**Hand-over after the customer visit: survey drone**

A land-survey firm maps quarries, road cuttings and forest edges. It wants a battery quadcopter that carries a laser scanner and a colour camera, with one person unpacking, flying and packing it. We expect to sell 100 a year. It is a premium product: dependable data matters more than price.

**What it carries**
- A complete survey unit of up to 0.85 kg.
- The laser head is already chosen: sealed, 91 × 65 × 61 mm, 0.5 kg, 12 V, 9 W. Its window is in the 65 × 61 mm face and must look straight down, with 82° across the track and 25° along it kept clear.
- In hover, no more than half of the rotors' shake may reach the survey unit.

**Flying**
- European class C2: under 4 kg at take-off with everything on board, and a green flashing light.
- 30 minutes in the air with the survey unit.
- Full thrust of at least 1.7 times the take-off weight, for gusts.
- Heading comes from two satellite antennas, which the receiver wants at least 180 mm apart.

**Handling**
- It travels in a case measuring 560 × 520 × 330 mm inside, with the propellers still on. The survey unit and battery may travel on the aircraft.
- Battery and survey unit are changed in the field without tools. A battery that isn't properly home must never fly.
- It lands on rough ground at up to 1 m/s, sometimes on one corner first. The scanner's window must stay at least 50 mm above the ground.
- Dew, dust and light drizzle are normal. Nobody flies it in heavy rain.

The firm repairs its own equipment, so arms, legs and electronics should be replaceable with ordinary hand tools.

Processes and suppliers are open.

## Design

**What the brief comes down to**

I size at the class limit of 4 kg, or 39 N. Each rotor then holds 9.8 N in hover. The hard cases are half an hour on a battery that the class leaves room for, full thrust on one arm, and a landing on one corner.

**1. Four large, slow rotors**

Hover power falls as the propeller grows. At 390 mm a rotor needs about 0.19 N m at 3,950 rpm, so four take 4 × 0.19 × 414 = 315 W at the shafts. At 4 kg, with 85% efficiency and 21 W of electronics, I count on about 410 W. Propellers of 250 mm would need some 630 W and empty the same battery in 25 minutes.

The rotors stand 445 mm apart across and 405 mm apart fore and aft, which leaves about 12 mm between tips. The bare frame is 495 × 455 mm and fits the case, so the arms need no folding joints. Only the blades fold, inward over the arms.

**2. Scanner under the nose, battery under the tail**

Stacking the scanner under the battery would put the mass on the centre. But the two and the mount need about 185 mm below the belly, and with 50 mm under the window the aircraft would stand 341 mm high. The case allows 330 mm.

One behind the other, they nearly balance: 1.33 kg × 57 mm behind the centre against 0.85 kg × about 120 mm in front. The remaining 6 mm or so is trimmed by the rotors. Height is 286 mm.

**3. Direct drive**

| Per rotor | Needed | Available |
|---|---|---|
| Hover torque | 0.19 N m | 0.25 N m continuous |
| Full-thrust torque | 0.37 N m | 0.40 N m peak |
| Current at full thrust | 0.37 / 0.025 = 15 A | 40 A controller |
| Voltage at 5,500 rpm | 5,500 / 380 = 14.5 V, plus losses | 21.6 V |

A reducer would add mass and wear for torque that the 45 mm outrunner already has. The 4 mm shaft runs in two 694ZZ bearings. A washer and screw at its lower end take the 18.5 N of thrust into the lower one.

Each motor leans 3° about its arm, so that part of the thrust helps the aircraft to yaw. The speed controller sits inside the aluminium motor mount, which the rotor's wash cools.

**4. Arms and frame that don't conduct**

Two 1.5 mm plates lie 23 mm apart, with split aluminium clamps between them. The arm's moment becomes push and pull in the plates instead of bending them.

Plates and arm tubes are phenolic laminate. Carbon would be much stiffer, but it conducts, close to heavy battery leads and radio antennas. The price is a soft arm. In the 20 × 18 mm tube, full thrust gives 18.5 × 194 / 270 = 13 MPa, which is low. But at 7 GPa the motor rises 18.5 × 194³ / (3 × 7,000 × 2,700) = 2.4 mm. With about 160 g at its end the arm swings near 35 Hz, and the rotors pass through that on every run-up.

**5. A battery that can't fly half home**

Eighteen 21700 cells, six in series and three in parallel, hold 18 × 3.6 × 4 = 259 Wh. The pack slides in from behind, guided by two rails at unlike heights, so it goes in one way only. Two foam pads push it back against a sprung hook with 27 N. A sealed switch under the hook's leaf cuts the supply on the ground if the hook isn't up. The contact block floats, and guide pins lead it in before the blades meet.

**6. A soft, quick mount for the scanner**

A 30 mm dovetail shoe slides into a rail, a sprung catch drops in front of it, and a knob screw locks it. The rail hangs on four gel dampers of 10 N/mm. With 0.85 kg that gives √(40,000 / 0.85) / 2π = 35 Hz, about half of the rotors' 66 turns a second, so roughly 0.4 of the shake passes. The hangers' flanges are wider than the rail's holes, so torn gel can't drop the scanner.

Laser, camera and inertial unit share one bent aluminium chassis, which keeps them in line.

**7. Legs at the edge of the mass limit**

I estimate 150 N on one bumper for a corner landing at 1 m/s. It acts 127 mm from the strut, and with the strut's lean the 16 × 14 mm tube sees about 20 N m / 166 mm³ = 120 MPa at the collar. That would leave laminate tube no sure margin, and 16 × 12 mm laminate for struts and skids would add about 50 g, more than the class limit has left. So they are carbon tube, which bears several times that stress. At the leg screws, single plates would bear about 110 MPa in their holes. A second 1.5 mm layer of laminate, bonded on round the screws, halves that. Together, carbon and second layers add about 15 g. Carbon gives less than laminate, so the ground may push harder than 150 N: that force has to be measured on these legs, and the radio's range tested beside them.

**8. Leads and water**

- Power runs to each motor inside its arm. Slit bungs seal both ends, and the finished harness can be drawn out again.
- Foam tape seals the shells' joint. Hoods roof the belly's cooling slots, and the boards made for this aircraft get a coat of acrylic lacquer, with their sockets and the button's switch masked.
- Loops in the leads let each shell move 60 mm off the frame before it is unplugged.
- The two satellite antennas for the heading stand 209 mm apart on the top shell.

**Making 100 a year**

- Shells, battery case, scanner housing, latches, plugs and skid tees: sintered PA12. No moulds are needed, and grooves and undercuts are free.
- Clamps, motor mounts, hubs, leg brackets, rail and shoe: milled 6061-T6, anodised.
- Motor bases and bells: turned and milled 6061-T6.
- Plates and their second layers: routed laminate. Arms: sawn laminate tube, then drilled. Struts and skids: sawn carbon tube, then notched or drilled.
- Blades: moulded PA6-GF30. At 800 a year, two moulds are worth having for smooth, repeatable aerofoils.
- Bumpers: moulded EPDM. Scanner chassis: 5052 sheet, laser-cut and bent once.
- Bought: stators, magnets, bearings, controllers, radio, receiver, antennas, cells, connectors, dampers and screws.

**Putting it together**

1. Build the motors. The lower bearing goes in last, with a ram on both rings, so that no pressing force passes through its balls.
2. Fit motor, controller and tube to each mount, draw the harness through, then bolt on the clamp halves.
3. Bond the second layers to both plates, lined up by screws in their holes. Screw the power board to the lower plate, then add arms, leg brackets and upper plate.
4. Mount radio, satellite receiver, remote ID module and flight controller from above.
5. Hold the belly 40 mm below the frame, plug it in and screw it on. Add the payload rail and the legs.
6. Plug in and close the top shell.
7. Wire and try the cell block on the bench, then lower it into its case and bond the lid.
8. Slide in scanner and battery, and screw on the propellers.

For service, an arm comes out after the payload rail, both shells and the upper plate. A thumb screw frees each leg.

**Check against the brief**

| Target | Verdict |
|---|---|
| Under 4 kg | Missed with the full 0.85 kg unit. The design mass is 3,715 g, but I estimate about 3,990 g with cables, paint, glue and a 760 g unit, so about 4,080 g with 0.85 kg. Every aircraft is weighed. Can the firm keep its unit under 770 g? If not, some 90 g must come off the shells, battery case and arm clamps, and their strength and stiffness have to be worked out again. Either way 10 g at most is left for errors in my estimate, so the first aircraft's weight decides. |
| 0.85 kg survey unit | Lift: met, as the rotors give 74 N and 4.08 kg weighs 40 N. Mount: in hover its dampers sag 8.3 / 40 = 0.2 mm, but what a 1 m/s landing asks of dampers, rail and catch still has to be worked out. Together with the 4 kg limit: missed, as that leaves room for a unit of about 770 g only. |
| 30 minutes | Met by calculation with new, warm cells: 410 W × 0.5 h = 205 of 259 Wh. What cold or worn ones still give has to be flown. |
| Thrust 1.7 × weight | Met: 4 × 18.5 / 39.2 = 1.9 |
| Half the shake | To be tested. The sum gives 0.4, but the arms swing close to the mount's frequency. If more than half passes, the dampers must be softer. |
| Scanner's view | Met: at the ground it reaches 26 + 65 × tan 41° = 83 mm to each side, and the bumpers begin at 130 mm, with the skids behind them |
| Case, propellers on | Met: 495 × 455 × 286 mm in 560 × 520 × 330 mm, blades folded inward. With scanner and battery left on, one person has only the blades to unfold. |
| Antennas 180 mm apart | Met: 209 mm |
| Window 50 mm up | Met when standing: 64 mm under the cover's screw heads. Not shown for a landing: legs and dampers may give 14 mm together, which the corner test must measure. If they give more, the struts must be longer. |
| Landing at 1 m/s on one corner | To be tested. The weak spots are the strut, at 120 MPa, the skid beside its fitting, at 150 × 111 / 166 = 100 MPa, the notch in the strut's top, where the pin may have to hold 150 × 127 × sin 21° / 15 = 455 N on each 1 mm wall, and the plates' holes at the leg screws, which bear about 55 MPa in their two layers. All of these are for 150 N, which the stiff carbon legs may exceed. Whether the notch crushes is to be worked out before the test. |
| Tool-free changes, no flight unlatched | Met: a finger latch frees the battery; knob, catch and two plugs, all worked by hand, free the scanner; the switch guards the latch, as it opens once the hook is 1.1 of its 2.5 mm down |
| Green flashing light | Met: the rear pair flashes. The rest of class C2, such as slow mode, geo-awareness, loss of link and the noise mark, isn't shown and has to be assessed before release. |
| Drizzle, dew, dust | To be tested. The scanner housing has open cooling slots, so it relies on its sealed head and cased units. |
| Repair with hand tools | Met for whole arms, whole legs and the boards outside the bonded battery, which are screwed, clamped, snapped or taped in place, and plugged |
| Premium cost | Not costed |

The model that follows still has its full weight. Its release waits for the legs, plates and scanner's mount to pass the corner landing, for the tests of shake, drizzle, flight time and radio range, for the assessment of the rest of class C2, and for the firm's answer on the unit or the lighter pieces.

design.py (build123d, millimetres) builds the pieces and their assembly, and ends with product, the parts list, where each made piece names the folder of its shop programs. Part 1 of 4:

FILE: design.py
"""Mapping quadcopter with a laser scanner under its nose (-y). The aircraft's left is +x."""

import functools
import math

from build123d import *


# ---- Rotor pattern
ROTOR_X, ROTOR_Y = 222.5, 202.5
ARM_Z = 200  # arm axes and the parting of the shells
ARM_ANGLE = {1: 35, -1: 36}  # rear and front arms, from the x axis
MOTOR_LEAN = 3  # about the arm, so that thrust helps the rotor's torque to yaw
ROTORS = [(1, -1), (-1, -1), (-1, 1), (1, 1)]  # front left, front right, rear right, rear left
BLADE_POSE = 56
SMA_D, SMA_HEX, SMA_HOLE = 6.35, 8, 6.5  # SMA bulkhead jack, 1/4-36
PITCH = {2: 0.4, 2.5: 0.45, 3: 0.5, 4: 0.7, SMA_D: 25.4 / 36}
CLEAR = {2: 2.4, 2.5: 2.9, 3: 3.4, 4: 4.5}
SINK_D = 6.8  # countersink for M3 ISO 10642
PIN_D, PIN_HOLE = 3, 2.97  # ISO 2338 m6, pressed into a reamed hole

# ---- Arm: x runs outward from the motor's axis
ARM_D, ARM_BORE = 20, 18
ARM_ROOT, ARM_TIP = -229, -23
CLAMP_END, CLAMP_H, CLAMP_GAP = -194, 11.5, 0.05  # the halves meet after 0.1 of squeeze, their screws set to 0.6 N m
CLAMP_BOLTS, CLAMP_THREAD = [(-206.5, -13), (-225.5, 13)], 6.5  # each half is tapped across from these, for the other's screws
CLAMP_THREADS = [(x, -y) for x, y in CLAMP_BOLTS]
CLAMP_PEGS, PEG_HOLE, PEG_PLAY, PEG_H, ROOT_BOLT_WAY = [(-199, 0), (-225.5, 0)], 3, 0.08, 1.3, 7
SHOULDER_SCREWS = [(-200, 10.5), (-200, -10.5)]
SHELL_THREAD = 5.4  # depth of the threads that the shell screws go into
ROOT_BOLT_X, TIP_BOLT_X, TUBE_HOLE = -216, -34.5, 3.1
PLUG_BORE, PLUG_WEB, PLUG_BOSS = 15, 1.6, 5.6  # 4.7 stay free on each side of the boss, for the bullets and the throttle's plug
GROMMET_L, GROMMET_SQUEEZE, GROMMET_GAP, GROMMET_HEAD = 3, 0.6, 1, (17.5, 1)  # the gap behind a bung leaves it room to swell
ARM_WIRES = {"red": (2.2, -4.9, 0), "black": (2.2, 4.9, 0), "white": (1.4, 4.1, 3.6)}  # diameter, y and z
COLLAR_X = -186  # where the arm leaves the shell

# ---- Motor mount and light
MOUNT_D, MOUNT_FLAT = 49, -20  # the sleeve stands on a flat, so that the cutter runs out beside it
MOUNT_WALL, MOUNT_TOP, MOUNT_FOOT, DECK = 1.2, 13, -12, 2
SLEEVE_D, SLEEVE_END, SLEEVE_BORE, SPOT_D, SPOT_Z, TIP_HOLE = 23, -43, 20.1, 7, 11, 3.2
LIGHT_SCREW_Y, LIGHT_THREAD, LIGHT_BOARD, LENS_T = 20, 5, (12, 45.4, 1), 3
LIGHT_Z = MOUNT_FOOT + LIGHT_BOARD[2]
LIGHT_PLUG, LENS_DRAIN = (0, -9), (-12, 0)
ESC_SIZE, ESC_SEAT, ESC_Z = (14, 26, 5), 18, -4  # the speed controller, its flat in the cup and its lower edge
SEAT_HOLES, SEAT_HOLE = [(20.8, y) for y in (-5, 0, 5)], 3.5  # take weight out behind that flat
PHASE_WAY, PHASE_HOLE, PHASE_D, PHASES = (-14.2, 0), 7, 2.2, [(0.75, 1.3), (0.75, -1.3), (-1.5, 0)]
BULLET_PIN, BULLET_SLEEVE = (2, 4), (3.6, 10)  # 2 mm bullet connector: diameter and length
PHASE_SOCKETS = [(4, 4.5), (-4, 4.5), (0, 4.5)]  # y and z on the speed controller's face
ESC_SOCKETS, ESC_PIN = [*PHASE_SOCKETS, ARM_WIRES["black"][1:]], ARM_WIRES["red"][1:]  # plus alone has its pin on the controller, so that the supply fits one way only

# ---- Motor: z runs up from the mount's deck
BASE_D, BASE_T, PILOT_D, PILOT_H, TUBE_D, TUBE_TOP = 32, 4, 16, 1.5, 14, 16
MOTOR_PCD = 25  # motor face: four M3 on a 25 circle
BASE_HUB, SPOKE_W = 19, 7
BEARING = (4, 11, 4)  # 694ZZ
STATOR_D, STATOR_Z, STATOR_H, SLOTS, POLES = 40, 6.5, 8, 18, 24
COIL_RISE = 1.8
BELL_D, RING_BORE, MAGNET_BORE = 45, 43.4, 40.6
RING_Z, BELL_Z, BELL_RIM, BELL_TOP = 5.5, 17, 19.5, 21
WINDOW_R, BAR_W = 17, 14
SHAFT_COLLAR, SHAFT_PILOT, SHAFT_PRESS, SHAFT_THREAD_Z = (6, 0.8), 2, 0.03, 4

# ---- Folding propeller, 390 across: seat with a 4 pilot and two M3 at 12
HUB_SCREW_X, PIVOT_X, HUB_W, ROOT_W, ROOT_T = 6, 19, 12.5, 10.4, 4
EYE_D, EYE_T, EYE_CROWN = 11, 6, 6.5  # the blade's eye bears 335 N at 5,500 rpm
HUB_T, HUB_GAP, CAP_T, POST_D = 2.5, EYE_T + 1.5, 2, 5.2
SPACER_L, SPACER_R = 21, 2
BLADE_Z = BELL_TOP + HUB_T + 1 + EYE_T / 2
# radius, leading edge, trailing edge, thickness, the same at the nose and at the tail, camber in % and blade angle (170 of pitch): the last five
BLADE = [(31, 5.2, 5.2, 4, 4, 4, 0, 0), (38, 6.5, 5.6, 4, 3, 2.8, 1, 8), (46, 8, 7, 3.8, 1.9, 1.5, 2.5, 16), (56, 9.6, 9.2, 3.5, 1.3, 0.9, 3.5, 20),
         (67, 11, 11.3, 3.2, 1.1, 0.7, 4.5, 20.5), (80, 12.4, 12.8, 3, 1, 0.7, 4.5, 18.5), (95, 13.4, 13.4, 2.7, 1, 0.7, 4.5, 16), (110, 13.7, 13.5, 2.5, 0.9, 0.7, 4.5, 14),
         (130, 13.1, 12.8, 2.2, 0.9, 0.7, 4.5, 12), (150, 11.8, 11, 1.9, 0.8, 0.7, 4.5, 10), (168, 10, 8.6, 1.7, 0.8, 0.7, 4.5, 9), (181, 8.1, 6.3, 1.5, 0.8, 0.7, 4.5, 8.5),
         (190, 6.5, 4.3, 1.3, 0.8, 0.7, 4.5, 8), (195, 4.6, 2.4, 1.2, 0.8, 0.7, 4.5, 8)]
# stations along the chord, and the share of the swell at each
AEROFOIL = {0: 0, 0.04: 0.42, 0.12: 0.78, 0.3: 1, 0.55: 0.82, 0.8: 0.42, 1: 0}

# ---- Frame
PLATE_T = 1.5
LOWER_Z, UPPER_Z = ARM_Z - CLAMP_H - PLATE_T, ARM_Z + CLAMP_H
DECK_Z = UPPER_Z + PLATE_T
PLATE = [(30, 92), (44, 102), (55.5, 104), (73, 79), (57.3, 61), (57.3, -50.5), (75.5, -77), (57.5, -102), (44, -101), (30.5, -112), (30.5, -137), (26, -141.2)]
TIE_W = 14  # in each plate a tie runs from leg to leg
DOUBLER = (40, 56), 11  # the plates' second layer round each leg's screws: x, and half its width
PAYLOAD_POSTS = [(x, y) for y in (-84, -136) for x in (25.5, -25.5)]
PDB_SIZE, PDB_T, PDB_LIFT = (84, 60), 1.6, 8
PDB_Z = LOWER_Z + PLATE_T + PDB_LIFT
PDB_HOLES = [(x, y) for y in (22, -22) for x in (38.5, -38.5)]
PDB_INLET, PDB_OUTLET = (0, -21.5), (27.5, 20)  # between a socket's pins; the outlet is mirrored to the four corners
PDB_PLUGS = {"button": (-8, 21), "controller": (-35, 1.25), "payload": (14.3, -26.5), "battery": (-26, 7), "latch": (-11.5, 22)}  # the last two on its underside
# XT60 and XT30 plugs: width and height, pitch and hole of the pins, and from the pins the socket's back, the overlap and the plug's end
XT60, XT30 = ((15.6, 8.2), (7.2, 2.7), (2, 9, 16.4, 27)), ((10.2, 5.2), (5, 1.9), (2, 8, 14, 23))
GROMMET_HOLE, DOME_WAY, PAYLOAD_WAY, COAX_WAY = 10, (12, -24), (PDB_PLUGS["payload"][0], -42), (-36, -42)  # with its slit grommet out, a hole passes the lead's plug
COUPLER_D = 4
TRAY_POSTS = [(x, y) for y in (32, -32) for x in (24, -24)]
BALL_D, BALL_NECK, DAMPER_H, FC_SIZE = 9, 5, 8, (38, 38, 12)
TRAY_Z = DECK_Z + DAMPER_H
# bought boards: y of the middle, size, spacing of the screws
GNSS = (-59, (44, 30), (38, 24))
RADIO = (-104, (34, 40), (28, 34))
REMOTE_ID = (76, (30, 22), (24, 16))
GNSS_JACK_X, MODULE_T, PRESS_NUT_HOLE = 8, 4.6, 4.2
RADIO_PORTS, PORT_X, PORT_Z = (-6, -11), 13.5, 6.1  # MMCX sockets in each side of the radio's shield
COAX_LOOP, COAX_LOOP_R = (39, -107), 11  # the slack of the pods' leads lies here, on each side of the radio

# ---- Shells: plans give the +x half, from tail to nose
WALL, SEAM, GASKET_T, LEAN, BLEND, SCOOP_BLEND = 1.4, 0.8, 1.1, 12, 2.5, 1.5
ROOF_WALL = 1.2  # the top shell above its rim
WAIST_X, LUG_X, LEG_Y = 60.5, 65.5, -3.5
TAIL = [(32, 136), (59.5, 105.5), (79, 76), (WAIST_X, 57)]
NOSE = [(WAIST_X, -46), (87, -70.5), (66, -101.5), (30, -143.5), (19, -149)]
LUG = [(WAIST_X, LEG_Y + 18), (LUG_X, LEG_Y + 14.5), (LUG_X, LEG_Y - 14.5), (WAIST_X, LEG_Y - 18)]
RIM = [(13, 127.5), (20, 136), *TAIL, *LUG, *NOSE]
EAVES_Z, PAD_Z, TOP_Z, FLOOR_Z, CHINE_Z, CHINE_LEAN = 209, 219, 240, 180.5, 186, 30
# each roof: its plan at the eaves, and its facets by three points each
REAR_ROOF = ([*TAIL, (42, 38)], [[(0, 60, 235), (35, 60, 235), (35, 122, 229)], [(35, 60, 235), (35, 122, 229), (77, 76, 220)], [(0, 122, 229), (35, 122, 229), (35, 136, 219)]])
FRONT_ROOF = ([(41, -28), *NOSE], [[(0, -63, 239), (32, -63, 239), (32, -30, 239)], [(0, -63, 239), (32, -63, 239), (28, -128, 229)], [(32, -63, 239), (28, -128, 229), (85, -70, 220)],
                                   [(32, -63, 239), (85, -70, 220), (44, -34, 234)], [(0, -128, 229), (28, -128, 229), (19, -149, 217)]])
FLANKS = ([(WAIST_X + 3, 62), (WAIST_X + 3, -56)], [[(WAIST_X, 0, 212), (WAIST_X, 9, 212), (43, 0, 233)], [(0, 0, 233), (9, 0, 233), (0, 9, 233)]])
HUMP = ([(26, 76.5), (29.8, 75.4), (32.8, 72), (48.5, 45), (49.5, -49), (33, -72)], [[(0, 0, TOP_Z), (9, 0, TOP_Z), (0, 9, TOP_Z)], [(33, 0, TOP_Z), (33, 9, TOP_Z), (43, 0, 236)],
                                                         [(0, 44, TOP_Z), (9, 44, TOP_Z), (0, 71, 237)], [(0, -50, TOP_Z), (9, -50, TOP_Z), (0, -65, 238.5)]])
# scoops: floor plan, height of the floor, lean of the sides
REAR_PAD = ([(44, 92), (65, 68), (72, 62), (95, 80), (60, 130), (44, 116)], PAD_Z, 28)
FRONT_PAD = ([(48.5, -83), (49, -112), (49, -135), (100, -80), (80, -66), (67, -61)], PAD_Z, 25)
HORN_BEVEL = ([(15, 133), (22, 141.5), (-22, 141.5), (-15, 133)], 213, 28)
TAIL_RAMP = (184, 63)  # leads the battery in: height and lean
VENT, VENT_X, VENT_ROWS, HOOD_GAP, HOOD_T = (13, 2.5), 49, [(-42, -35, -28, -21), (20, 27, 34, 41, 48)], 2.8, 1  # cooling slots in the belly, under hoods
PUCK_Y, PUCK_D, PUCK_H, PUCK_PCD, REAR_SEAT_Z = 104.5, 46, 26, 26, 229
PUCK_WELL = ([(17, -79), (24.5, -88), (24.5, -116), (20, -135), (-20, -135), (-24.5, -116), (-24.5, -88), (-17, -79)], 228, 28)
BUTTON_Y, BUTTON_Z = 58.5, 236.5
BUTTON = [(9.8, 6), (7, -6)]
BUTTON_WELL = ([(12, 66), (9, 50), (-9, 50), (-12, 66)], BUTTON_Z, 30)
BUTTON_SCREW_X, BUTTON_BOARD, BUTTON_BOARD_Z = 17, (42, 18, 1.6), 229
BUTTON_PLUG, KEY_UNDER, KEY_BEAD = (-8, -4.5), BUTTON_Z - WALL - 0.7, 0.55
LAMP_WINDOW, KEY_TOP = (1.6, 7), BUTTON_Z + 1.5
INSERT = [(38.5, 34), (43, 34), (49.5, 27), (49.5, 8), (48, 6), (48, -13), (49.5, -15), (49.5, -35), (38.5, -26)]
INSERT_Z = 225
RING_D, RING_T, RING_TOP, DOME_D, DOME_TOP, DOME_SCREW_R = 72, 2.5, 251, 41, 286, 23
RING_LUGS = [(x, y) for y in (35.5, -35.5) for x in (29, -29)]
LUG_PAD, LUG_BLEND = [(LUG_X + 2, 18), (58.5, 18), (52.5, 12)], 1
LUG_SCREWS, LEG_BOLTS, LEG_BOLT_HOLE, LEG_THREAD = [(61, 6), (61, -6)], [(47, 6.5), (47, -6.5)], 3.1, 7.5
# antenna pods: u along the nose's wall from its rear end, n outward
POD_ANTENNAS, POD_SCREW_U, POD_Z, POD_R = [(32.5, 8), (50, 10.5)], 41.2, (CHINE_Z, 198), 7.5
POD_SCREW_Z, POD_DUCT_Z, POD_SEAT = 190.5, 194, 12
POD_CAP_D, POD_TOE = 13, (54, 4.5)
POD_CAP_HOLE, POD_CAP_LIP, POD_FLOOR = 10, 1, 2

# ---- Legs: z runs up the strut from the skid's axis, x outward
SKID_X, SKID_L, LEG_D, LEG_BORE, LEG_LEAN = 144, 281, 16, 14, 21
SKID_PLUG_L = 14
BUMPER_D, BUMPER_L, BUMPER_END, BUMPER_BORE = 27, 31, 2, LEG_D - 0.6
SKID_Z = BUMPER_D / 2
TEE_D, TEE_L, TEE_H, TEE_BOSS, STRUT_FOOT = 20, 32, 34, 10.3, 10
TEE_NECK, TEE_FLARE = 19.4, 31.6  # in sintered nylon the socket's blend runs out to the sleeve's ends
TEE_SPIGOT, TEE_BOND = 10, 0.15
COLLAR_D, COLLAR_FOOT, STRUT_TOP, COLLAR_TOP, SPIGOT_D, SPIGOT_L = 19, 168.5, 188, 191, 14, 14
COLLAR_BORE, SOCKET_D, SPIGOT_PLAY = 10, LEG_D + 0.05, 0.04
LEG_PIN_Z, LEG_PIN_L, NOTCH = STRUT_TOP - 2.5, 20, (3.2, 4.5)  # a pin in a notch keeps the skid from turning
EAR_W, EAR_H, THUMB_AT, PINCH_AT = 15, 9, (11.2, 173), (10.5, 195.5)
BRACKET_W, BRACKET_X, RELIEF_X, RELIEF_D, SLIT = 20, 43.3, 71, 3, 0.8
FORK_END, FORK_W, LIGHTENING_X, LIGHTENING_D = 60, 6.4, 54, 10
THUMB_D, THUMB_HEAD, THUMB_L = 7.5, 14, 18
SAW_D, SAW_AT, CROSS_CUT_X = 50, (30, 175), 4  # the collar's slit ends in the saw's arc, and a cross cut frees the ears

# ---- Battery, 6S3P of 21700 cells
CELL_D, CELL_L, CELL_PITCH, CELL_Y, STRIP_T = 21.2, 70.2, 22.2, 57, 0.3
POLE_D, POLE_H, PAPER_T, BARRIER, TAP_HOLE, TAP_STEP = 9, 0.3, 0.25, (132, 62), 5, 7.5
PACK_W, PACK_Y, PACK_Z, PACK_WALL, LID_T = 76, (-21, 135), (109.3, FLOOR_Z - 1.1), 1.2, 1.2
HOLDER, HOLDER_X = (134, 67.3, 2), 27
CELL_Z = PACK_Z[0] + PACK_WALL + HOLDER[1] / 2
BMS_Z = 139.5
WELL, WELL_DEPTH, WELL_LIP = (36, 26), 10, (2, 8)  # the finger well, and the lip that the fingers hook behind
PLUG_SIZE, BLADE_X, PLUG_SCREW_X, BMS_SIZE = (30, 10, 13), 5, 11, (60, 44, 8)
BLADES = {BLADE_X: (1.5, 8, 7), 1.3: (0.6, 6.5, 4)}  # a pair for the power, and a shorter one for the data: thickness, length, height
PLUG_GAP, PLUG_FLOAT, FLOAT_HOLE, FLOAT_FLANGE, SOCKET_EAR = 2, 0.6, 6.5, 1, 2
PLUG_Y, PLUG_Z = PACK_Y[0] - PLUG_GAP - PLUG_SIZE[1] / 2, FLOOR_Z - FLOAT_FLANGE - PLUG_SIZE[2]
SUPPLY_WAY = (12.8, 18)  # the belly's hole over the contact block passes the XT60 plug, 8.2 x 15.6
BULKHEAD_Y, BULKHEAD_RIM, THERMISTOR_Z = PACK_Y[0] + PLUG_SIZE[1], (1.8, 2.8), CELL_Z + CELL_PITCH / 2  # a rim beside and above the board stiffens the bulkhead
GAUGE, GAUGE_LAMPS, GAUGE_KEY = (30, 12, 0.3), (-11, -7, -3, 1), 9  # the overlay on the pack's front, and the x of the board's lamps and key
# Two foam pads hold the pack against the latch with 27 N. The hook needs 0.2 of overtravel to rise, and the sintered pieces stray by 0.65 in all
PAD, PAD_X, PAD_SQUEEZE, OVERTRAVEL = (12, 25, 8), 26, 2, 1.5
BAY_Y, BAY_PLAY, BAY_FLARE = (PACK_Y[0] - PAD[2] + PAD_SQUEEZE, 122), 0.8, 1
BAY_WINDOW, BAY_WINDOW_Y = (54, 40), (2, 50)  # in the tunnel's floor
GUIDE_Z, GUIDE, GUIDE_PLAY = {1: 168.5, -1: 172.5}, (1.6, 3), 0.2  # the rails lie at unlike heights, so that the pack goes in one way only
LATCH_Y, LATCH_W, LATCH_T, LATCH_HOOK, LATCH_STROKE = (80, 96), 20, 3, 2.5, 3.2
LEAF_Z = PACK_Z[0] - 0.3
LATCH_Z = LEAF_Z - LATCH_T - LATCH_STROKE
TROUGH_END, TROUGH_T, LATCH_RAKE, TRIGGER_DROP = 132, 2.4, 5, 16
LATCH_SCREWS = [(x, LATCH_Y[0] + 5) for x in (5.5, -5.5)]
# The latch's switch opens once the hook is 1.1 of its 2.5 down; the leaf meets its stop before the plunger does
SWITCH, SWITCH_Y, SWITCH_TOP, PLUNGER_Y, PLUNGER_GAP, PLUNGER_STROKE = (5.4, 13.3, 7), 124.2, LATCH_Z - 0.3, 128.5, 0.3, 3
SWITCH_SCREWS, SWITCH_LUG = [(SWITCH_Y + y, SWITCH_TOP - 5.3) for y in (3.25, -3.25)], 8.3
SWITCH_WAY, SWITCH_HOLE, SWITCH_LEAD = (45, 107), 6.5, 1.6  # with its slit grommet out, the hole passes the lead's plug
CLIP_Y, CLIP_Z, CLIP_OFF = 112.5, (118, 150), 1.7  # clips for that lead on the tunnel's left side

# ---- Scanner and its quick mount
SCANNER_W, SCANNER_Y, SCANNER_Z, SCANNER_R, SCANNER_WALL = 90, (-171, -59), (66, 163), 16, 1.2
HEAD, HEAD_Y = (61.2, 64.8, 91), -98.4  # laser head, and its rear face
CHASSIS_T, CHASSIS_W, FLANGE_END, CLINCH_HOLE = 1.5, 64, -133, 4.2
CHASSIS_WINDOWS = {(14, 40): [(13, 129), (-13, 129)], (20, 20): [(0, 86)]}  # size, and x and z of the middles
CHASSIS_TOP = SCANNER_Z[1] - SCANNER_WALL
HEAD_SCREWS = [(x, z) for z in (146, 112) for x in (26.5, -26.5)]
# on the chassis' back: x and z of the middle, size, z spacing of the two screws
COMPUTER, CAMERA, INERTIAL = ((0, 129), (44, 22, 48), 36), ((-20, 86), (28, 28, 28), 18), ((18, 86), (36, 14, 28), 18)
SHOE_SCREWS = [(x, y) for y in (-110, -128) for x in (7, -7)]
COVER_SCREWS = [(x, y) for y in (-161, -69) for x in (40, -40)]
SINK, SINK_Z, FINS = (22, 10, 86), 112.5, 7
STATUS_LAMP, BREATHER = (0, -153), (-40, -160)
# sockets: place, way out, hole
SCANNER_PLUGS = {"power": ((SCANNER_W / 2, -84, 146), (1, 0, 0), 9), "data": ((-SCANNER_W / 2, -84, 143), (-1, 0, 0), 12), "antenna": ((-22, SCANNER_Y[1], 146), (0, 1, 0), SMA_HOLE)}
SOCKET_TAIL, COMPUTER_PORTS = {"power": 14, "data": 12}, {"power": (16, 146), "data": (-10, 146)}  # how far the sockets stand in, and x and z of their leads' plugs on the computer's back
PAYLOAD_ELBOW, SMA_ELBOW = (22, 18), (17, 10)  # right-angle plugs: how far out and how far along
SHOE_W, SHOE_Y, SHOE_TOP, DOVETAIL = 30, (-133, -81), 170, 60
LEAD_IN, LEAD_ANGLE = 1.5, 15  # of the shoe's rear end and of the rail's mouth
KEY_W, KEY_DEPTH, STOP_PIN_Y = 3.4, 4, -127.5  # the shoe's groove is shut in front, so that it passes the pin one way round only
GEL_D, GEL_NECK, GEL_UNDER, HANGER_D, HANGER_FLANGE = 13, 9, 4.5, 6, (12, 1.5)
RAIL_W, RAIL_Y, RAIL_Z = 37, (PAYLOAD_POSTS[2][1] - GEL_D / 2, PAYLOAD_POSTS[0][1] + GEL_D / 2), (164, FLOOR_Z - DAMPER_H)
LOCK_Y, LOCK_Z, LOCK_FLOOR, LOCK_DIMPLE, RAIL_PLAY, LOCK_BOSS = -98, 167.2, 12, 4.2, 0.1, 9
LOCK_L, KNOB = 60, (14, 12)  # the knob stands clear of the belly, under the right front arm
RAIL_ROOF, RAIL_TIP = SHOE_TOP + RAIL_PLAY, PAYLOAD_POSTS[0][0] + GEL_D / 2
HANGER_Z = RAIL_ROOF - GEL_UNDER - HANGER_FLANGE[1]
CATCH_Y, CATCH_TIP, CATCH_W, CATCH_T, CATCH_HOOK, CATCH_GAP = (-109, -102), -151, 19, 2, 2, 0.3
CATCH_TOP = RAIL_Z[1] + CATCH_GAP + CATCH_T
CATCH_SCREWS, CATCH_PAD = [(x, sum(CATCH_Y) / 2) for x in (5.5, -5.5)], 2.8


# ======== Features that many pieces use

def rod(d, z0, z1, mode=Mode.ADD):
    with Locations((0, 0, (z0 + z1) / 2)):
        Cylinder(d / 2, abs(z1 - z0), mode=mode)


def hole(d, z0, z1):
    rod(d, z0, z1, Mode.SUBTRACT)


def tapped(d, mouth, end):
    """A blind thread, and its core hole 1.8 pitches deeper."""
    hole(d, mouth, end)
    hole(d - PITCH[d], mouth, end + math.copysign(1.8 * PITCH[d], end - mouth))


def countersunk(z, way=1):
    """The seat of an M3 ISO 10642 head in a face at z that looks up (or down)."""
    with Locations(Plane((0, 0, z), z_dir=(0, 0, way))):
        Cone(0.5, SINK_D / 2, SINK_D / 2 - 0.5, align=(Align.CENTER, Align.CENTER, Align.MAX), mode=Mode.SUBTRACT)


def block(x, y, z, mode=Mode.ADD):
    """A box between the limits x, y and z; one number is a centred width."""
    spans = [v if isinstance(v, tuple) else (-v / 2, v / 2) for v in (x, y, z)]
    with Locations(tuple(sum(s) / 2 for s in spans)):
        Box(*(abs(s[1] - s[0]) for s in spans), mode=mode)


def both_sides(half):
    return [*half, *[(-x, y) for x, y in reversed(half)]]


def outline(points, radius=0.0, inset=0.0):
    """A polygon with its corners rounded, drawn in by inset."""
    area = sum(a[0] * b[1] - a[1] * b[0] for a, b in zip(points, [*points[1:], points[0]]))
    with BuildSketch() as plan:
        Polygon(*(points if area > 0 else points[::-1]), align=None)
        if inset:
            offset(amount=-inset, kind=Kind.INTERSECTION)
        if radius:
            fillet(plan.vertices(), radius)
    return plan.sketch


def raised(sketch, z0, z1, mode=Mode.ADD, plane=Plane.XY):
    extrude(plane.offset(z0) * sketch, amount=z1 - z0, dir=plane.z_dir, mode=mode)


def turned(profile, mode=Mode.ADD):
    """A profile of (radius, z), revolved about z."""
    revolve(Plane.XZ * outline(profile), Axis.Z, mode=mode)


def hexagon(across):
    with BuildSketch() as plan:
        RegularPolygon(across / 2, 6, major_radius=False)
    return plan.sketch


def polar(radius, angle):
    return radius * math.cos(math.radians(angle)), radius * math.sin(math.radians(angle))


def corners(spacing, y=0):
    return [(sx * spacing[0] / 2, y + sy * spacing[1] / 2) for sy in (1, -1) for sx in (1, -1)]


# ======== Places

def heading(k):
    sx, sy = ROTORS[k]
    return math.degrees(math.atan2(*(s * v for s, v in zip((sy, sx), polar(1, ARM_ANGLE[sy])[::-1]))))


def hand(k):
    """1 for a clockwise rotor, seen from above."""
    return -ROTORS[k][0] * ROTORS[k][1]


ARMS = [Pos(sx * ROTOR_X, sy * ROTOR_Y, ARM_Z) * Rot(Z=heading(k)) for k, (sx, sy) in enumerate(ROTORS)]
MOUNTS = [arm * Rot(X=-hand(k) * MOTOR_LEAN) for k, arm in enumerate(ARMS)]
MOTORS = [mount * Pos(Z=MOUNT_TOP) for mount in MOUNTS]
SPINNERS = [motor * Rot(Z=hand(k) * BLADE_POSE - heading(k)) for k, motor in enumerate(MOTORS)]
SIDES = [Pos(0, LEG_Y) * Rot(Z=a) for a in (0, 180)]
STRUT = Pos(SKID_X, 0, SKID_Z) * Rot(Y=-LEG_LEAN)
LEGS = [side * STRUT for side in SIDES]
MOTOR_SCREWS = [polar(MOTOR_PCD / 2, a) for a in range(45, 360, 90)]
PUCK_SCREWS = [polar(PUCK_PCD / 2, a) for a in (30, 150, 270)]
DOME_SCREWS = [polar(DOME_SCREW_R, a) for a in (30, 150, 270)]
PUCKS = [Pos(0, PUCK_Y, REAR_SEAT_Z), Pos(0, -PUCK_Y, PUCK_WELL[1])]
CELLS = [((i - 2.5) * CELL_PITCH, j * CELL_PITCH) for i in range(6) for j in (-1, 0, 1)]
TAPS = [((i - 2.5) * CELL_PITCH, (2 - i) * TAP_STEP) for i in range(6)]
FLIP = Rot(X=180)
CLAMPS = [[arm * FLIP for arm in ARMS], ARMS]  # lower and upper halves
# a power socket's x is the way that its plug comes out; its plus pin lies toward -y
INLET = Pos(*PDB_INLET) * Rot(Z=-90)
OUTLETS = [Pos(sx * PDB_OUTLET[0], sy * PDB_OUTLET[1]) * Rot(Z=90 * sy) for sx, sy in ROTORS]


def in_plan(frames, points):
    return [tuple((frame * Pos(*p)).position)[:2] for frame in frames for p in points]


def poles(kind):
    """The minus and the plus pin of a power socket."""
    return [(0, s * kind[1][0] / 2) for s in (1, -1)]


def on_scanner(socket):
    """A socket's place on the housing, with its z outward and its x along the plug's lead."""
    place, out, _ = SCANNER_PLUGS[socket]
    return Location(Plane(place, x_dir=(0, 0, 1) if out[1] else (0, 1, 0), z_dir=out))


def on_controller(points):
    """Places on the speed controller's face, with their z toward the arm."""
    return [Pos(ESC_SEAT - ESC_SIZE[2], y, z) * Rot(Y=-90) for y, z in points]


CONTACT_SCREWS = [(s * PLUG_SCREW_X, PLUG_Y) for s in (1, -1)]
SHELL_SCREWS = [*in_plan(ARMS, SHOULDER_SCREWS), *in_plan(SIDES, LUG_SCREWS)]
BUTTON_HOLES = [(BUTTON_SCREW_X, 0), (-BUTTON_SCREW_X, 0)]
BUTTON_SCREWS = [(x, BUTTON_Y) for x, _ in BUTTON_HOLES]
BOARD_R, BOARD_HOLE = 3, {"light": 2.2, "button": 2.4, "power": 3.2}
LIGHT_SCREWS = [(0, LIGHT_SCREW_Y), (0, -LIGHT_SCREW_Y)]


def pod_wall(side):
    """The nose's wall on that side: y along it, x outward on the left and inward on the right."""
    (x0, y0), (x1, y1) = NOSE[2:4]
    return Pos(side * x0, y0) * Rot(Z=side * math.degrees(math.atan2(x1 - x0, y0 - y1)))


def pod_point(side, u, n, z):
    """A place at the pod, with its z outward from the wall."""
    return pod_wall(side) * Pos(side * n, -u, z) * Rot(Y=side * 90)


def pod_jack(side, u, n, z):
    """An upright place at the pod, with its x outward from the wall."""
    return pod_wall(side) * Pos(side * n, -u, z) * Rot(Z=90 - 90 * side)


# ======== Shells

def rim(inset=0.0):
    return outline(both_sides(RIM), max(BLEND - inset, 0), inset)


def leaning(a, b, z, lean):
    """The plane through the plan's edge a-b at height z that leans in by lean; the plan runs clockwise."""
    out = Vector(a[1] - b[1], b[0] - a[0]).normalized()
    return Plane((*a, z), z_dir=out + Vector(0, 0, math.tan(math.radians(lean))))


def roof(plan, facets, inset):
    """A faceted body: sides that lean in from the eaves, and flat facets on top, mirrored about x = 0."""
    points = both_sides(plan)
    planes = [leaning(a, b, EAVES_Z, LEAN) for a, b in zip(points, [*points[1:], points[0]])]
    for facet in facets:
        a, b, c = map(Vector, facet)
        up = (b - a).cross(c - a).normalized()
        up *= math.copysign(1, up.Z)
        planes += [Plane((s * a.X, a.Y, a.Z), z_dir=(s * up.X, up.Y, up.Z)) for s in ((1, -1) if abs(up.X) > 1e-6 else (1,))]
    with BuildPart() as body:
        block(400, 400, (ARM_Z - 10, TOP_Z + 20))
        for plane in planes:
            split(bisect_by=plane.offset(-inset), keep=Keep.BOTTOM)
        if not inset:
            fillet([e for e in body.edges() if e.center().Z > ARM_Z], BLEND)
    return body.part


def scoop(plan, z, lean, grow, side=1):
    """What a recess takes out of the roof, or, grown by the wall, out of the room below it."""
    plan, depth = [(side * x, y) for x, y in plan], TOP_Z + 3 - z
    slope = math.tan(math.radians(lean))
    floor = grow * (math.hypot(1, slope) - slope)
    with BuildPart() as body:
        loft([Pos(Z=z - grow) * outline(plan, 2, -floor), Pos(Z=z + depth) * outline(plan, 2 + depth * slope, -floor - (depth + grow) * slope)], ruled=True)
        if not grow:
            fillet(body.faces().sort_by(Axis.Z)[0].edges(), SCOOP_BLEND)
    return body.part


def lug_pad(side, inset):
    """The flat pad over a leg bracket, with blended corners and edges."""
    with BuildPart() as pad:
        raised(side * outline([*LUG_PAD, *[(x, -y) for x, y in reversed(LUG_PAD)]], BLEND - inset, inset), ARM_Z - 5, PAD_Z - inset)
        if not inset:
            fillet(pad.edges().group_by(Axis.Z)[-1], LUG_BLEND)
    return pad.part


def canopy(inset, at_rim):
    """The top shell's outside, or the room inside it."""
    with BuildPart() as body:
        for plan, facets in (FLANKS, REAR_ROOF, FRONT_ROOF, HUMP):
            add(roof(plan, facets, inset))
        for side in SIDES:
            add(lug_pad(side, inset))
        raised(rim(at_rim), ARM_Z + SEAM / 2 - inset, TOP_Z + 5, Mode.INTERSECT)
        add(scoop(*HORN_BEVEL, inset), mode=Mode.SUBTRACT)
        for recess, side in (*[(pad, side) for pad in (REAR_PAD, FRONT_PAD) for side in (1, -1)], (PUCK_WELL, 1), (BUTTON_WELL, 1)):
            add(scoop(*recess, inset, side), mode=Mode.SUBTRACT)
            if not inset:
                fillet(body.edges(Select.NEW), SCOOP_BLEND)
        for side in (1, -1):
            raised(outline([(side * x, y) for x, y in INSERT], 0, -0.3 - inset), INSERT_Z - inset, TOP_Z + 5, Mode.SUBTRACT)
        with Locations(PUCKS[0]):
            hole(PUCK_D + 1 + 2 * inset, -inset, 20)
    return body.part


def arm_collars(z0, z1):
    """The short cones round the arms where they leave the shell, between two heights."""
    with BuildPart() as collars:
        with Locations([arm * Pos(X=COLLAR_X) * Rot(Y=90) for arm in ARMS]):
            Cone(14.5, 12, 5, align=(Align.CENTER, Align.CENTER, Align.MAX))
        block(400, 400, (z0, z1), Mode.INTERSECT)
        raised(rim(WALL / 2), z0, z1, Mode.SUBTRACT)
    return collars.part


def limb_ways(gap):
    """The arms and leg brackets where they pass the shells' wall, with a gap all round."""
    with BuildPart() as ways:
        with Locations([arm * Rot(Y=90) for arm in ARMS]):
            rod(ARM_D + 2 * gap, CLAMP_END - 3, COLLAR_X + 2)
        with Locations(SIDES):
            block((WAIST_X - 5, LUG_X + 5), BRACKET_W + 2 * gap, (ARM_Z - CLAMP_H - gap, UPPER_Z + gap))
    return ways.part


def make_top_shell():
    # screw pillars down to the frame, bosses for the ring's inserts and the button's board, flat seats for its seal and for the grommet
    with BuildPart() as bosses:
        with Locations(in_plan(ARMS, SHOULDER_SCREWS)):
            rod(7, DECK_Z, PAD_Z - 0.5)
        with Locations(in_plan(SIDES, LUG_SCREWS)):
            rod(6.6, UPPER_Z, PAD_Z - 0.5)
        with Locations(RING_LUGS):
            rod(8, TOP_Z - 7, TOP_Z - 0.5)
        with Locations(BUTTON_SCREWS):
            rod(5, BUTTON_BOARD_Z + BUTTON_BOARD[2], BUTTON_Z + 1.3)
        raised(Pos(0, BUTTON_Y) * outline(both_sides(BUTTON), 3, -3.2), BUTTON_Z - WALL, BUTTON_Z - 0.4)
        with Locations(DOME_WAY):
            rod(GROMMET_HOLE + 4, TOP_Z - WALL, TOP_Z - 0.5)
    with BuildPart() as openings:
        with Locations(SHELL_SCREWS):
            rod(CLEAR[3], UPPER_Z, TOP_Z)
        with Locations(RING_LUGS):
            rod(4, TOP_Z - 5.8, TOP_Z + 1)
        with Locations(BUTTON_SCREWS):
            rod(1.7, BUTTON_BOARD_Z, BUTTON_Z)
        raised(Pos(0, BUTTON_Y) * outline(both_sides(BUTTON), 2.3, -0.3), BUTTON_Z - 3, TOP_Z)
        with Locations(PUCKS):
            rod(10, -3, 1)
            with Locations(PUCK_SCREWS):
                rod(CLEAR[2.5], -3, 1)
        with Locations(DOME_WAY):
            rod(GROMMET_HOLE, TOP_Z - 3, TOP_Z + 1)
    with BuildPart() as shell:
        add(canopy(0, 0) - canopy(ROOF_WALL, WALL) + arm_collars(ARM_Z + SEAM / 2, PAD_Z) - limb_ways(SEAM) + bosses.part)
        add(openings.part, mode=Mode.SUBTRACT)
    return shell.part


def hull(inset):
    """The lower shell's outside, or the room inside it."""
    with BuildPart() as body:
        raised(rim(inset), FLOOR_Z + inset, ARM_Z - SEAM / 2 + inset)
        # a chine along the nose and the tail's quarters
        for run in (TAIL[:3], NOSE[1:], [NOSE[-1], (0, NOSE[-1][1])]):
            for a, b in zip(run, run[1:]):
                for edge in ((a, b), ((-b[0], b[1]), (-a[0], a[1]))):
                    split(bisect_by=leaning(*edge, CHINE_Z, -CHINE_LEAN).offset(-inset), keep=Keep.BOTTOM)
        split(bisect_by=leaning((0, TAIL[0][1]), TAIL[0], TAIL_RAMP[0], -TAIL_RAMP[1]).offset(-inset), keep=Keep.BOTTOM)
    return body.part


def guide_section(side, y, out, more):
    """Across the battery's rail on that side, or its groove: wider by out and higher by more on each face."""
    z, half, inner = GUIDE_Z[side], GUIDE[1] / 2 + more, PACK_W / 2 - 0.5
    edge = PACK_W / 2 + GUIDE[0] + out
    return Plane.XZ.offset(-y) * outline([(side * inner, z - half), (side * edge, z - half), (side * edge, z + half), (side * inner, z + half)])


def guide_groove(side, wall):
    """The groove with its flared mouth, or, grown by the wall, the rib that it lies in."""
    play = GUIDE_PLAY + wall
    with BuildPart() as groove:
        loft([guide_section(side, y, play + flare / 2, play + flare) for y, flare in ((BAY_Y[0] - wall, 0), (BAY_Y[1] - 10, 0), (BAY_Y[1], 1.5))], ruled=True)
    return groove.part


def lead_clip():
    """On a wall at x = 0; the lead runs along z, and is pressed in through the mouth."""
    with BuildPart() as clip:
        block((-0.5, CLIP_OFF + 1.6), SWITCH_LEAD + 2.6, 3)
        with Locations((CLIP_OFF, 0)):
            hole(SWITCH_LEAD + 0.3, -2, 2)
            block((0, 2), SWITCH_LEAD - 0.4, 4, Mode.SUBTRACT)
    return clip.part


def vent_hoods():
    """Each roofs a row of slots and opens only toward the belly's wall, so that spray runs back out and can't reach the boards."""
    floor, inner, outer = FLOOR_Z + WALL, VENT_X - VENT[0] / 2, VENT_X + VENT[0] / 2
    with BuildPart() as hoods:
        for row in VENT_ROWS:
            front, rear = row[0] - VENT[1] / 2, row[-1] + VENT[1] / 2
            block((inner - HOOD_T, outer + 0.8), (front - HOOD_T, rear + HOOD_T), (floor - 0.5, floor + HOOD_GAP + HOOD_T))
            block((inner, outer + 1), (front, rear), (floor - 0.5, floor + HOOD_GAP), Mode.SUBTRACT)
        mirror(about=Plane.YZ)
    return hoods.part


def battery_tunnel():
    """Open to the rear, with grooves for the pack's rails, windows in its sides and floor, gussets to the belly and a trough for the latch, whose floor stops the leaf and carries its switch."""
    bay, floor, trough, foot = PACK_W + BAY_PLAY, PACK_Z[0], LATCH_W + BAY_PLAY, LATCH_Z - TROUGH_T
    niche, niche_end = PLUG_SIZE[0] + 2 * PLUG_FLOAT, PLUG_Y - PLUG_SIZE[1] / 2 - 0.3
    mouth = lambda y, flare: Plane.XZ.offset(-y) * outline(both_sides([(bay / 2 + flare, FLOOR_Z), (bay / 2 + flare, floor - flare)]))
    with BuildPart() as tunnel:
        block(bay + 2 * WALL, (BAY_Y[0] - WALL, BAY_Y[1]), (floor - WALL, FLOOR_Z))
        fillet(tunnel.edges().filter_by(Axis.Y).group_by(Axis.Z)[0], 1.5)
        rib = both_sides([(bay / 2 + WALL + BAY_FLARE, FLOOR_Z), (bay / 2 + WALL + BAY_FLARE, floor - WALL - 2), (trough / 2 + 2, foot)])
        raised(outline(rib), -BAY_Y[1], 3 - BAY_Y[1], plane=Plane.XZ)
        block(niche + 2 * WALL, (niche_end - WALL, BAY_Y[0]), (PLUG_Z - PLUG_FLOAT - WALL, FLOOR_Z))
        add([guide_groove(side, 1.2) for side in GUIDE_Z])
        for y in (LEG_Y, 86):
            for s in (1, -1):
                gusset = outline([(s * (bay / 2 + WALL), FLOOR_Z), (s * 55, FLOOR_Z), (s * (bay / 2 + WALL), FLOOR_Z - 16.5)])
                raised(gusset, -y - 1, -y + 1, plane=Plane.XZ)
        loft([mouth(BAY_Y[0], 0), mouth(BAY_Y[1] - 2.5, 0), mouth(BAY_Y[1], BAY_FLARE)], ruled=True, mode=Mode.SUBTRACT)
        block(niche, (niche_end, BAY_Y[0]), (PLUG_Z - PLUG_FLOAT, FLOOR_Z), Mode.SUBTRACT)
        add([guide_groove(side, 0) for side in GUIDE_Z], mode=Mode.SUBTRACT)
        for y in (-14, 28, 70):
            window = outline([(y, floor + 13), (y + 28, floor + 13), (y + 42, FLOOR_Z - 19), (y + 14, FLOOR_Z - 19)], 4)
            raised(window, -bay, bay, Mode.SUBTRACT, Plane.YZ)
        with BuildSketch(Plane.XY.offset(floor)):
            with Locations([(0, y) for y in BAY_WINDOW_Y]):
                RectangleRounded(*BAY_WINDOW, 8)
        extrude(amount=-WALL, mode=Mode.SUBTRACT)
        # the pack's corners meet these before its socket meets the contact block
        with Locations([(s * (PACK_W / 2 - 2.5), 0, z) for s in (1, -1) for z in (floor + 8, FLOOR_Z - 8)]):
            block(2.4, (BAY_Y[0], PACK_Y[0] - OVERTRAVEL), 10)
        block(trough + 4, (LATCH_Y[0] - TROUGH_T, TROUGH_END), (foot, floor))
        block(trough, (LATCH_Y[0] - 0.4, TROUGH_END), (LATCH_Z, floor), Mode.SUBTRACT)
        with Locations(LATCH_SCREWS):
            hole(CLEAR[3], foot, LATCH_Z)
        flank, front = SWITCH[0] / 2, SWITCH_Y - SWITCH[1] / 2
        block((flank, flank + SWITCH_LUG), (front, front + SWITCH[1]), (SWITCH_SCREWS[0][1] - 2.6, foot))
        block((-flank - 0.3, flank), (front - 0.3, TROUGH_END), (foot, LATCH_Z), Mode.SUBTRACT)
        with Locations([Pos(flank, y, z) * Rot(Y=90) for y, z in SWITCH_SCREWS]):
            hole(1.7, 0, SWITCH_LUG)
        with Locations([(bay / 2 + WALL, CLIP_Y, z) for z in CLIP_Z]):
            add(lead_clip())
    return tunnel.part


def make_lower_shell():
    """The belly, with the tunnel into which the battery slides from behind. All of it is."""
    top = ARM_Z - SEAM / 2
    with BuildPart() as lip:  # locates the top shell and backs the gasket
        raised(rim(WALL - 0.3) - rim(WALL + 1.3), top - 2, top)
        raised(rim(WALL + 0.3) - rim(WALL + 1.3), top, top + 3)
        with Locations(ARMS):
            block((CLAMP_END - 3, COLLAR_X), ARM_D + 3, (-SEAM / 2, 5), Mode.SUBTRACT)
    pod_screws = [pod_point(side, POD_SCREW_U, 0, POD_SCREW_Z) for side in (1, -1)]
    with BuildPart() as pillars:
        with Locations(in_plan(ARMS, SHOULDER_SCREWS)):
            rod(7, FLOOR_Z + 1, LOWER_Z)
        with Locations(PAYLOAD_POSTS):
            rod(HANGER_D + 3, FLOOR_Z + 1, LOWER_Z)
        with Locations(in_plan(SIDES, LUG_SCREWS)):
            rod(6.6, FLOOR_Z + 1, ARM_Z - CLAMP_H)
        with Locations(pod_screws):
            rod(7, -5.5, -0.5)
    with BuildPart() as openings:
        # ways for the leads of battery, scanner and latch, grommets of the contact block, cooling slots
        with BuildSketch(Plane.XY.offset(FLOOR_Z)):
            with Locations((0, PLUG_Y + (SUPPLY_WAY[1] - PLUG_SIZE[1]) / 2)):
                RectangleRounded(*SUPPLY_WAY, 2)
            with Locations(PAYLOAD_WAY, COAX_WAY):
                Circle(GROMMET_HOLE / 2)
            with Locations(SWITCH_WAY):
                Circle(SWITCH_HOLE / 2)
            with Locations(CONTACT_SCREWS):
                Circle(FLOAT_HOLE / 2)
            with Locations([(s * VENT_X, y) for s in (1, -1) for row in VENT_ROWS for y in row]):
                Rectangle(*VENT)
        extrude(amount=WALL)
        with Locations(SHELL_SCREWS):
            rod(CLEAR[3], FLOOR_Z, ARM_Z)
        with Locations(PAYLOAD_POSTS):
            rod(HANGER_D + 0.5, FLOOR_Z, LOWER_Z)
        with Locations(pod_screws):
            rod(4, -6, 1)
        with Locations([pod_point(side, u, 0, POD_DUCT_Z) for side in (1, -1) for u, _ in POD_ANTENNAS]):
            rod(6, -4, 1)
    with BuildPart() as shell:
        add(hull(0) - hull(WALL) + lip.part + arm_collars(CHINE_Z, top) - limb_ways(0.4) + pillars.part + vent_hoods() + battery_tunnel())
        add(openings.part, mode=Mode.SUBTRACT)
    return shell.part


def make_gasket():
    """Foam tape as it lies on the lower shell's rim, over the arms and leg brackets."""
    with BuildPart() as tape:
        block(400, 400, (ARM_Z - SEAM / 2, ARM_Z - SEAM / 2 + GASKET_T))
        add(limb_ways(GASKET_T))
        add(limb_ways(0), mode=Mode.SUBTRACT)
        raised(rim(0.1) - rim(WALL), ARM_Z - SEAM / 2, PAD_Z, Mode.INTERSECT)
    return tape.part


def insert_body(side, inset):
    """A waist insert's outside, or the room inside it."""
    with BuildPart() as body:
        section = [(38, INSERT_Z - inset), (50, INSERT_Z - inset), (50, INSERT_Z + 1.5), (43.5, 235.5), (38, 238.2)]
        raised(outline([(side * x, z) for x, z in section], 0, inset), -40, 40, plane=Plane.XZ)
        raised(outline([(side * x, y) for x, y in INSERT], 0.8, inset), INSERT_Z, TOP_Z, Mode.INTERSECT)
    return body.part


def make_waist_insert(side):
    with BuildPart() as insert:
        add(insert_body(side, 0))
        add(insert_body(side, ROOF_WALL), mode=Mode.SUBTRACT)  # hollow, and bonded by its rim
    return insert.part

def make_button():
    """A silicone key on a thin web. Its skirt stands on the board and is squeezed by a tenth against the shell; its plunger meets the switch."""
    board_top, ceiling = BUTTON_BOARD_Z + BUTTON_BOARD[2], BUTTON_Z - WALL
    plan = lambda out: outline(both_sides(BUTTON), 2 + out, -out)
    with BuildPart() as key:
        raised(plan(0), ceiling, KEY_TOP)
        fillet(key.edges().group_by(Axis.Z)[-1], 0.6)
        # skirt, web, sealing bead and plunger
        raised(plan(2.6), board_top, ceiling)
        raised(plan(1.4), board_top, KEY_UNDER, Mode.SUBTRACT)
        raised(plan(2.4) - plan(1.6), ceiling, ceiling + KEY_BEAD)
        rod(3, board_top + 2.6, ceiling)
        block(*(size - 0.3 for size in LAMP_WINDOW), (KEY_UNDER, KEY_TOP), Mode.SUBTRACT)  # grips the light pipe
    return key.part


def make_light_pipe():
    """Brings the light of the button's lamp to its face."""
    with BuildPart() as pipe:
        block(*LAMP_WINDOW, (KEY_UNDER, KEY_TOP))
    return pipe.part


def make_ring_bracket():
    under = RING_TOP - RING_T
    with BuildPart() as ring:
        rod(RING_D, under, RING_TOP)
        chamfer(ring.edges().group_by(Axis.Z)[-1], 0.6)
        for x, y in RING_LUGS:
            reach = math.hypot(x, y)
            with Locations(Rot(Z=math.degrees(math.atan2(y, x)))):
                add(ring_leg(reach, under))
        with Locations(DOME_SCREWS):
            rod(5, under - 4, under)
            hole(1.7, under - 4, RING_TOP)
        with Locations(RING_LUGS):
            hole(CLEAR[3], TOP_Z, RING_TOP)
        hole(12, TOP_Z, RING_TOP)
    return ring.part


def ring_leg(reach, under):
    with BuildPart() as leg:
        edge = RING_D / 2
        side = [(edge - 4, RING_TOP - 1), (edge - 0.5, RING_TOP - 1), (reach - 3.4, TOP_Z + 2), (reach + 5, TOP_Z + 2), (reach + 5, TOP_Z), (reach - 5.5, TOP_Z), (edge - 4, under - 1)]
        raised(outline(side), -10, 10, plane=Plane.XZ)
        with BuildSketch(Plane.XY.offset(TOP_Z)):
            add(outline([(edge - 4, 8.5), (reach + 1.2, 4.1), (reach + 1.2, -4.1), (edge - 4, -8.5)]))
            with Locations((reach, 0)):
                Circle(4.3)
        extrude(amount=RING_TOP - TOP_Z, mode=Mode.INTERSECT)
    return leg.part


def make_antenna_pod(side):
    """Carries two stub antennas below it. Their jacks drop in from above, under the caps, and their leads run through its ducts into the nose."""
    (u0, n0), (u1, n1) = POD_ANTENNAS
    at = lambda u, n: tuple(pod_point(side, u, n, 0).position)[:2]
    with BuildPart() as pod:
        with BuildSketch(Plane.XY.offset(POD_Z[0])):
            SlotArc(Edge.make_line(at(u0, n0), at(u1, n1)), 2 * POD_R)
            add(outline([at(u0 - 5.5, 0), at(u0 - 5.5, n0), at(u1 + 3, n1), at(u1 + 3, 0)]))
            add(outline([at(u1, 0), at(u1, POD_TOE[1]), at(*POD_TOE), at(POD_TOE[0], 0)]))
        extrude(amount=POD_Z[1] - POD_Z[0])
        for u, n in POD_ANTENNAS:
            # the hexagon keeps the SMA jack from turning
            raised(pod_jack(side, u, n, 0) * hexagon(SMA_HEX + 0.3), POD_Z[0] + POD_FLOOR, POD_Z[1], Mode.SUBTRACT)
            with Locations(at(u, n)):
                hole(SMA_HOLE, *POD_Z)
                hole(POD_CAP_HOLE, POD_Z[1] - POD_CAP_LIP, POD_Z[1])
                hole(POD_CAP_HOLE + 1.6, POD_Z[1] - 2 * POD_CAP_LIP, POD_Z[1] - POD_CAP_LIP)
            with Locations(pod_point(side, u, 0, POD_DUCT_Z)):
                rod(5.5, -WALL, 0)  # a spigot in the shell's wall
                hole(3.6, -WALL, n)
        with Locations(pod_point(side, POD_SCREW_U, 0, POD_SCREW_Z)):
            hole(CLEAR[3], -1, 20)
            hole(6.2, POD_SEAT, 20)
    return pod.part


# ======== Frame and arms

def make_frame_plate(upper):
    with BuildPart() as plate:
        with BuildSketch():
            add(outline(both_sides(PLATE), 3))
            for window in plate_windows(upper):
                add(outline(window, 2.5), mode=Mode.SUBTRACT)
        extrude(amount=PLATE_T)
        for d, points in plate_holes(upper).items():
            with Locations(points):
                hole(d, 0, PLATE_T)
    return plate.part


def make_plate_doubler():
    """Bonded on round a leg's screws, it halves the pressure in the plate's holes."""
    (x0, x1), y = DOUBLER
    with BuildPart() as doubler:
        raised(outline([(x0, y), (x1, y), (x1, -y), (x0, -y)], 3), 0, PLATE_T)
        with Locations(LEG_BOLTS):
            hole(LEG_BOLT_HOLE, 0, PLATE_T)
    return doubler.part


def plate_windows(upper):
    """The power board's plugs are reached through them, and the radio lifts out through the upper plate."""
    pair = lambda points: [points, [(-x, y) for x, y in points]]
    sides = lambda *spans: [window for y0, y1 in spans for window in pair([(43, y0), (51, y0), (51, y1), (43, y1)])]
    rear, front = LEG_Y + TIE_W / 2, LEG_Y - TIE_W / 2
    if upper:
        middle = [[(17, 58), (17, 26), (42, 26), (42, 12), (36, rear)], [(36, front), (42, -19), (42, -26), (17, -26), (17, -42)], [(13, -52), (13, -72)], [(18, -80), (18, -125)]]
        return [*sides((-46, -34), (34, 50)), *map(both_sides, middle)]
    middle = [[(20, 86), (14, 76)], [(20, 58), (33, 46), (33, rear)], [(33, front), (33, -29), (40, -34), (40, -47), (8, -54), (8, -83)], [(8, -98), (8, -128)]]
    return [*sides((14, 50)), *map(both_sides, middle)]


def plate_holes(upper):
    boards = [GNSS, REMOTE_ID] if upper else [RADIO]
    holes = {CLEAR[3]: [*in_plan(CLAMPS[upper], CLAMP_BOLTS), *in_plan(ARMS, SHOULDER_SCREWS), *PAYLOAD_POSTS, *([] if upper else PDB_HOLES)],
             PEG_HOLE: in_plan(ARMS, CLAMP_PEGS), ROOT_BOLT_WAY: in_plan(ARMS, [(ROOT_BOLT_X, 0)]), LEG_BOLT_HOLE: in_plan(SIDES, LEG_BOLTS),
             PRESS_NUT_HOLE: [p for y, _, spacing in boards for p in corners(spacing, y)]}
    return holes | ({BALL_NECK: TRAY_POSTS, COUPLER_D: [COAX_WAY]} if upper else {})


def clamp_plan():
    """Two saddles with ears, joined by a spine."""
    with BuildSketch() as plan:
        half = [(CLAMP_END, 13), (-204, 16.2), (-209.7, 16.2), (-209.7, 5), (-222.3, 5), (-222.3, 16.2), (ARM_ROOT, 16.2)]
        add(outline([*half, *[(x, -y) for x, y in reversed(half)]]))
        fillet([v for v in plan.vertices() if abs(v.Y) < 6], 3.2)
        fillet([v for v in plan.vertices() if abs(v.Y) > 12], 2.5)
    return plan.sketch


def make_arm_clamp():
    """The upper half."""
    with BuildPart() as clamp:
        raised(clamp_plan(), CLAMP_GAP, CLAMP_H)
        with Locations(CLAMP_PEGS):
            rod(PEG_HOLE - PEG_PLAY, CLAMP_H, CLAMP_H + PEG_H)
        chamfer(clamp.edges().group_by(Axis.Z)[-1], 0.3)
        with Locations(Rot(Y=90)):
            hole(ARM_D, ARM_ROOT - 1, CLAMP_END + 1)
        with Locations(CLAMP_BOLTS):
            hole(CLEAR[3], 0, CLAMP_H)
        with Locations(CLAMP_THREADS):
            tapped(3, 0, CLAMP_THREAD)
        with Locations(SHOULDER_SCREWS):
            tapped(3, CLAMP_H, CLAMP_H - SHELL_THREAD)
        with Locations((ROOT_BOLT_X, 0)):
            hole(TUBE_HOLE, 0, CLAMP_H)
    return clamp.part


def make_arm_tube(turn):
    """Its two cross holes set the motor's lean."""
    with BuildPart() as tube:
        with Locations(Rot(Y=90)):
            rod(ARM_D, ARM_ROOT, ARM_TIP)
            hole(ARM_BORE, ARM_ROOT, ARM_TIP)
        with Locations(Pos(X=ROOT_BOLT_X), Pos(X=TIP_BOLT_X) * Rot(X=-turn * MOTOR_LEAN)):
            hole(TUBE_HOLE, -ARM_D, ARM_D)
    return tube.part


def make_tube_plug(start, end, mouth=0):
    """About its bolt. Bonded in, it keeps the tube round."""
    with BuildPart() as plug:
        with Locations(Rot(Y=90)):
            rod(ARM_BORE - 0.4, start, end)
            chamfer(plug.edges().filter_by(GeomType.CIRCLE), 0.4)
            hole(PLUG_BORE, start, end)
        block((start + mouth, end), PLUG_WEB, PLUG_BORE + 1)
        rod(PLUG_BOSS, -PLUG_BORE / 2 - 0.5, PLUG_BORE / 2 + 0.5)
        hole(3.3, -ARM_D, ARM_D)
    return plug.part


def make_root_plug():
    """As long as the clamp, so that it lies under both saddles; its mouth takes a bung."""
    return make_tube_plug(ARM_ROOT - ROOT_BOLT_X, CLAMP_END - ROOT_BOLT_X, GROMMET_L + GROMMET_GAP)


def make_tip_plug():
    return make_tube_plug(SLEEVE_END - TIP_BOLT_X, ARM_TIP - TIP_BOLT_X)


def slit_holes(wires, z0, z1):
    """A hole for each wire (diameter, x, y), and a cut from it to the rim, through which the wire is laid in."""
    for d, x, y in wires:
        with Locations(Pos(x, y) * Rot(Z=math.degrees(math.atan2(y, x)))):
            hole(d, z0, z1)
            block((0, ARM_D), 0.1, (z0, z1), Mode.SUBTRACT)


def make_grommet(inward):
    """A slit bung that goes round the threaded leads and is pushed home to its head, along x (inward 1) or against it."""
    head, thick = GROMMET_HEAD
    with BuildPart() as grommet:
        with Locations(Location(Plane.YZ)):
            rod(PLUG_BORE + 2 * GROMMET_SQUEEZE, 0, inward * GROMMET_L)
            rod(head, -inward * thick, 0)
            slit_holes(ARM_WIRES.values(), -GROMMET_L, GROMMET_L)
    return grommet.part


def cup_plan(inset, bosses=False, seat=False):
    with BuildSketch() as plan:
        Circle(MOUNT_D / 2 - inset)
        with Locations((MOUNT_FLAT + inset - 10, 0)):
            Rectangle(20, MOUNT_D, mode=Mode.SUBTRACT)
        if inset:
            fillet([v for v in plan.vertices() if v.X < 0], 5)
        if bosses:
            for s in (1, -1):
                add(outline([(-8, s * 28), (0, s * (LIGHT_SCREW_Y - 4.8)), (8, s * 28)], 2.3), mode=Mode.SUBTRACT)
            fillet([v for v in plan.vertices() if abs(v.X) < 8 and math.hypot(v.X, v.Y) > MOUNT_D / 2 - inset - 0.1], 3.2)
        if seat:
            with Locations((ESC_SEAT + 10, 0)):
                Rectangle(20, MOUNT_D, mode=Mode.SUBTRACT)
            fillet([v for v in plan.vertices() if v.X > ESC_SEAT - 0.1], 3.2)
    return plan.sketch


def make_motor_mount():
    """A cup, open below, with the sleeve for the arm on its flat. Standing in the rotor's wash, it cools the speed controller inside it."""
    with BuildPart() as mount:
        raised(cup_plan(0), MOUNT_FOOT, MOUNT_TOP)
        with Locations(Rot(Y=90)):
            rod(SLEEVE_D, SLEEVE_END, MOUNT_FLAT)
            hole(SLEEVE_BORE, SLEEVE_END, ARM_TIP)
            hole(PLUG_BORE, ARM_TIP, -15)
        with Locations(Pos(X=SLEEVE_END) * Rot(Y=90)):
            Cone(SLEEVE_BORE / 2 + 0.4, SLEEVE_BORE / 2, 0.4, align=(Align.CENTER, Align.CENTER, Align.MIN), mode=Mode.SUBTRACT)
        # the hollow, the seats of speed controller and light, the motor's pilot, leads and screws
        raised(cup_plan(MOUNT_WALL, True), MOUNT_FOOT, ESC_Z, Mode.SUBTRACT)
        raised(cup_plan(MOUNT_WALL, seat=True), ESC_Z, MOUNT_TOP - DECK, Mode.SUBTRACT)
        raised(cup_plan(MOUNT_WALL), MOUNT_FOOT, LIGHT_Z, Mode.SUBTRACT)
        with Locations(SEAT_HOLES):
            hole(SEAT_HOLE, ESC_Z, MOUNT_TOP - DECK)
        with Locations(PHASE_WAY):
            hole(PHASE_HOLE, MOUNT_TOP - DECK, MOUNT_TOP)
        hole(PILOT_D, MOUNT_TOP - DECK, MOUNT_TOP)
        with Locations(MOTOR_SCREWS):
            hole(CLEAR[3], MOUNT_TOP - DECK, MOUNT_TOP)
        with Locations(LIGHT_SCREWS):
            tapped(2, LIGHT_Z, LIGHT_Z + LIGHT_THREAD)
        with Locations((TIP_BOLT_X, 0)):
            hole(TIP_HOLE, -SLEEVE_D, SLEEVE_D)
            hole(SPOT_D, SPOT_Z, SLEEVE_D)
            hole(SPOT_D, -SLEEVE_D, -SPOT_Z)
    return mount.part
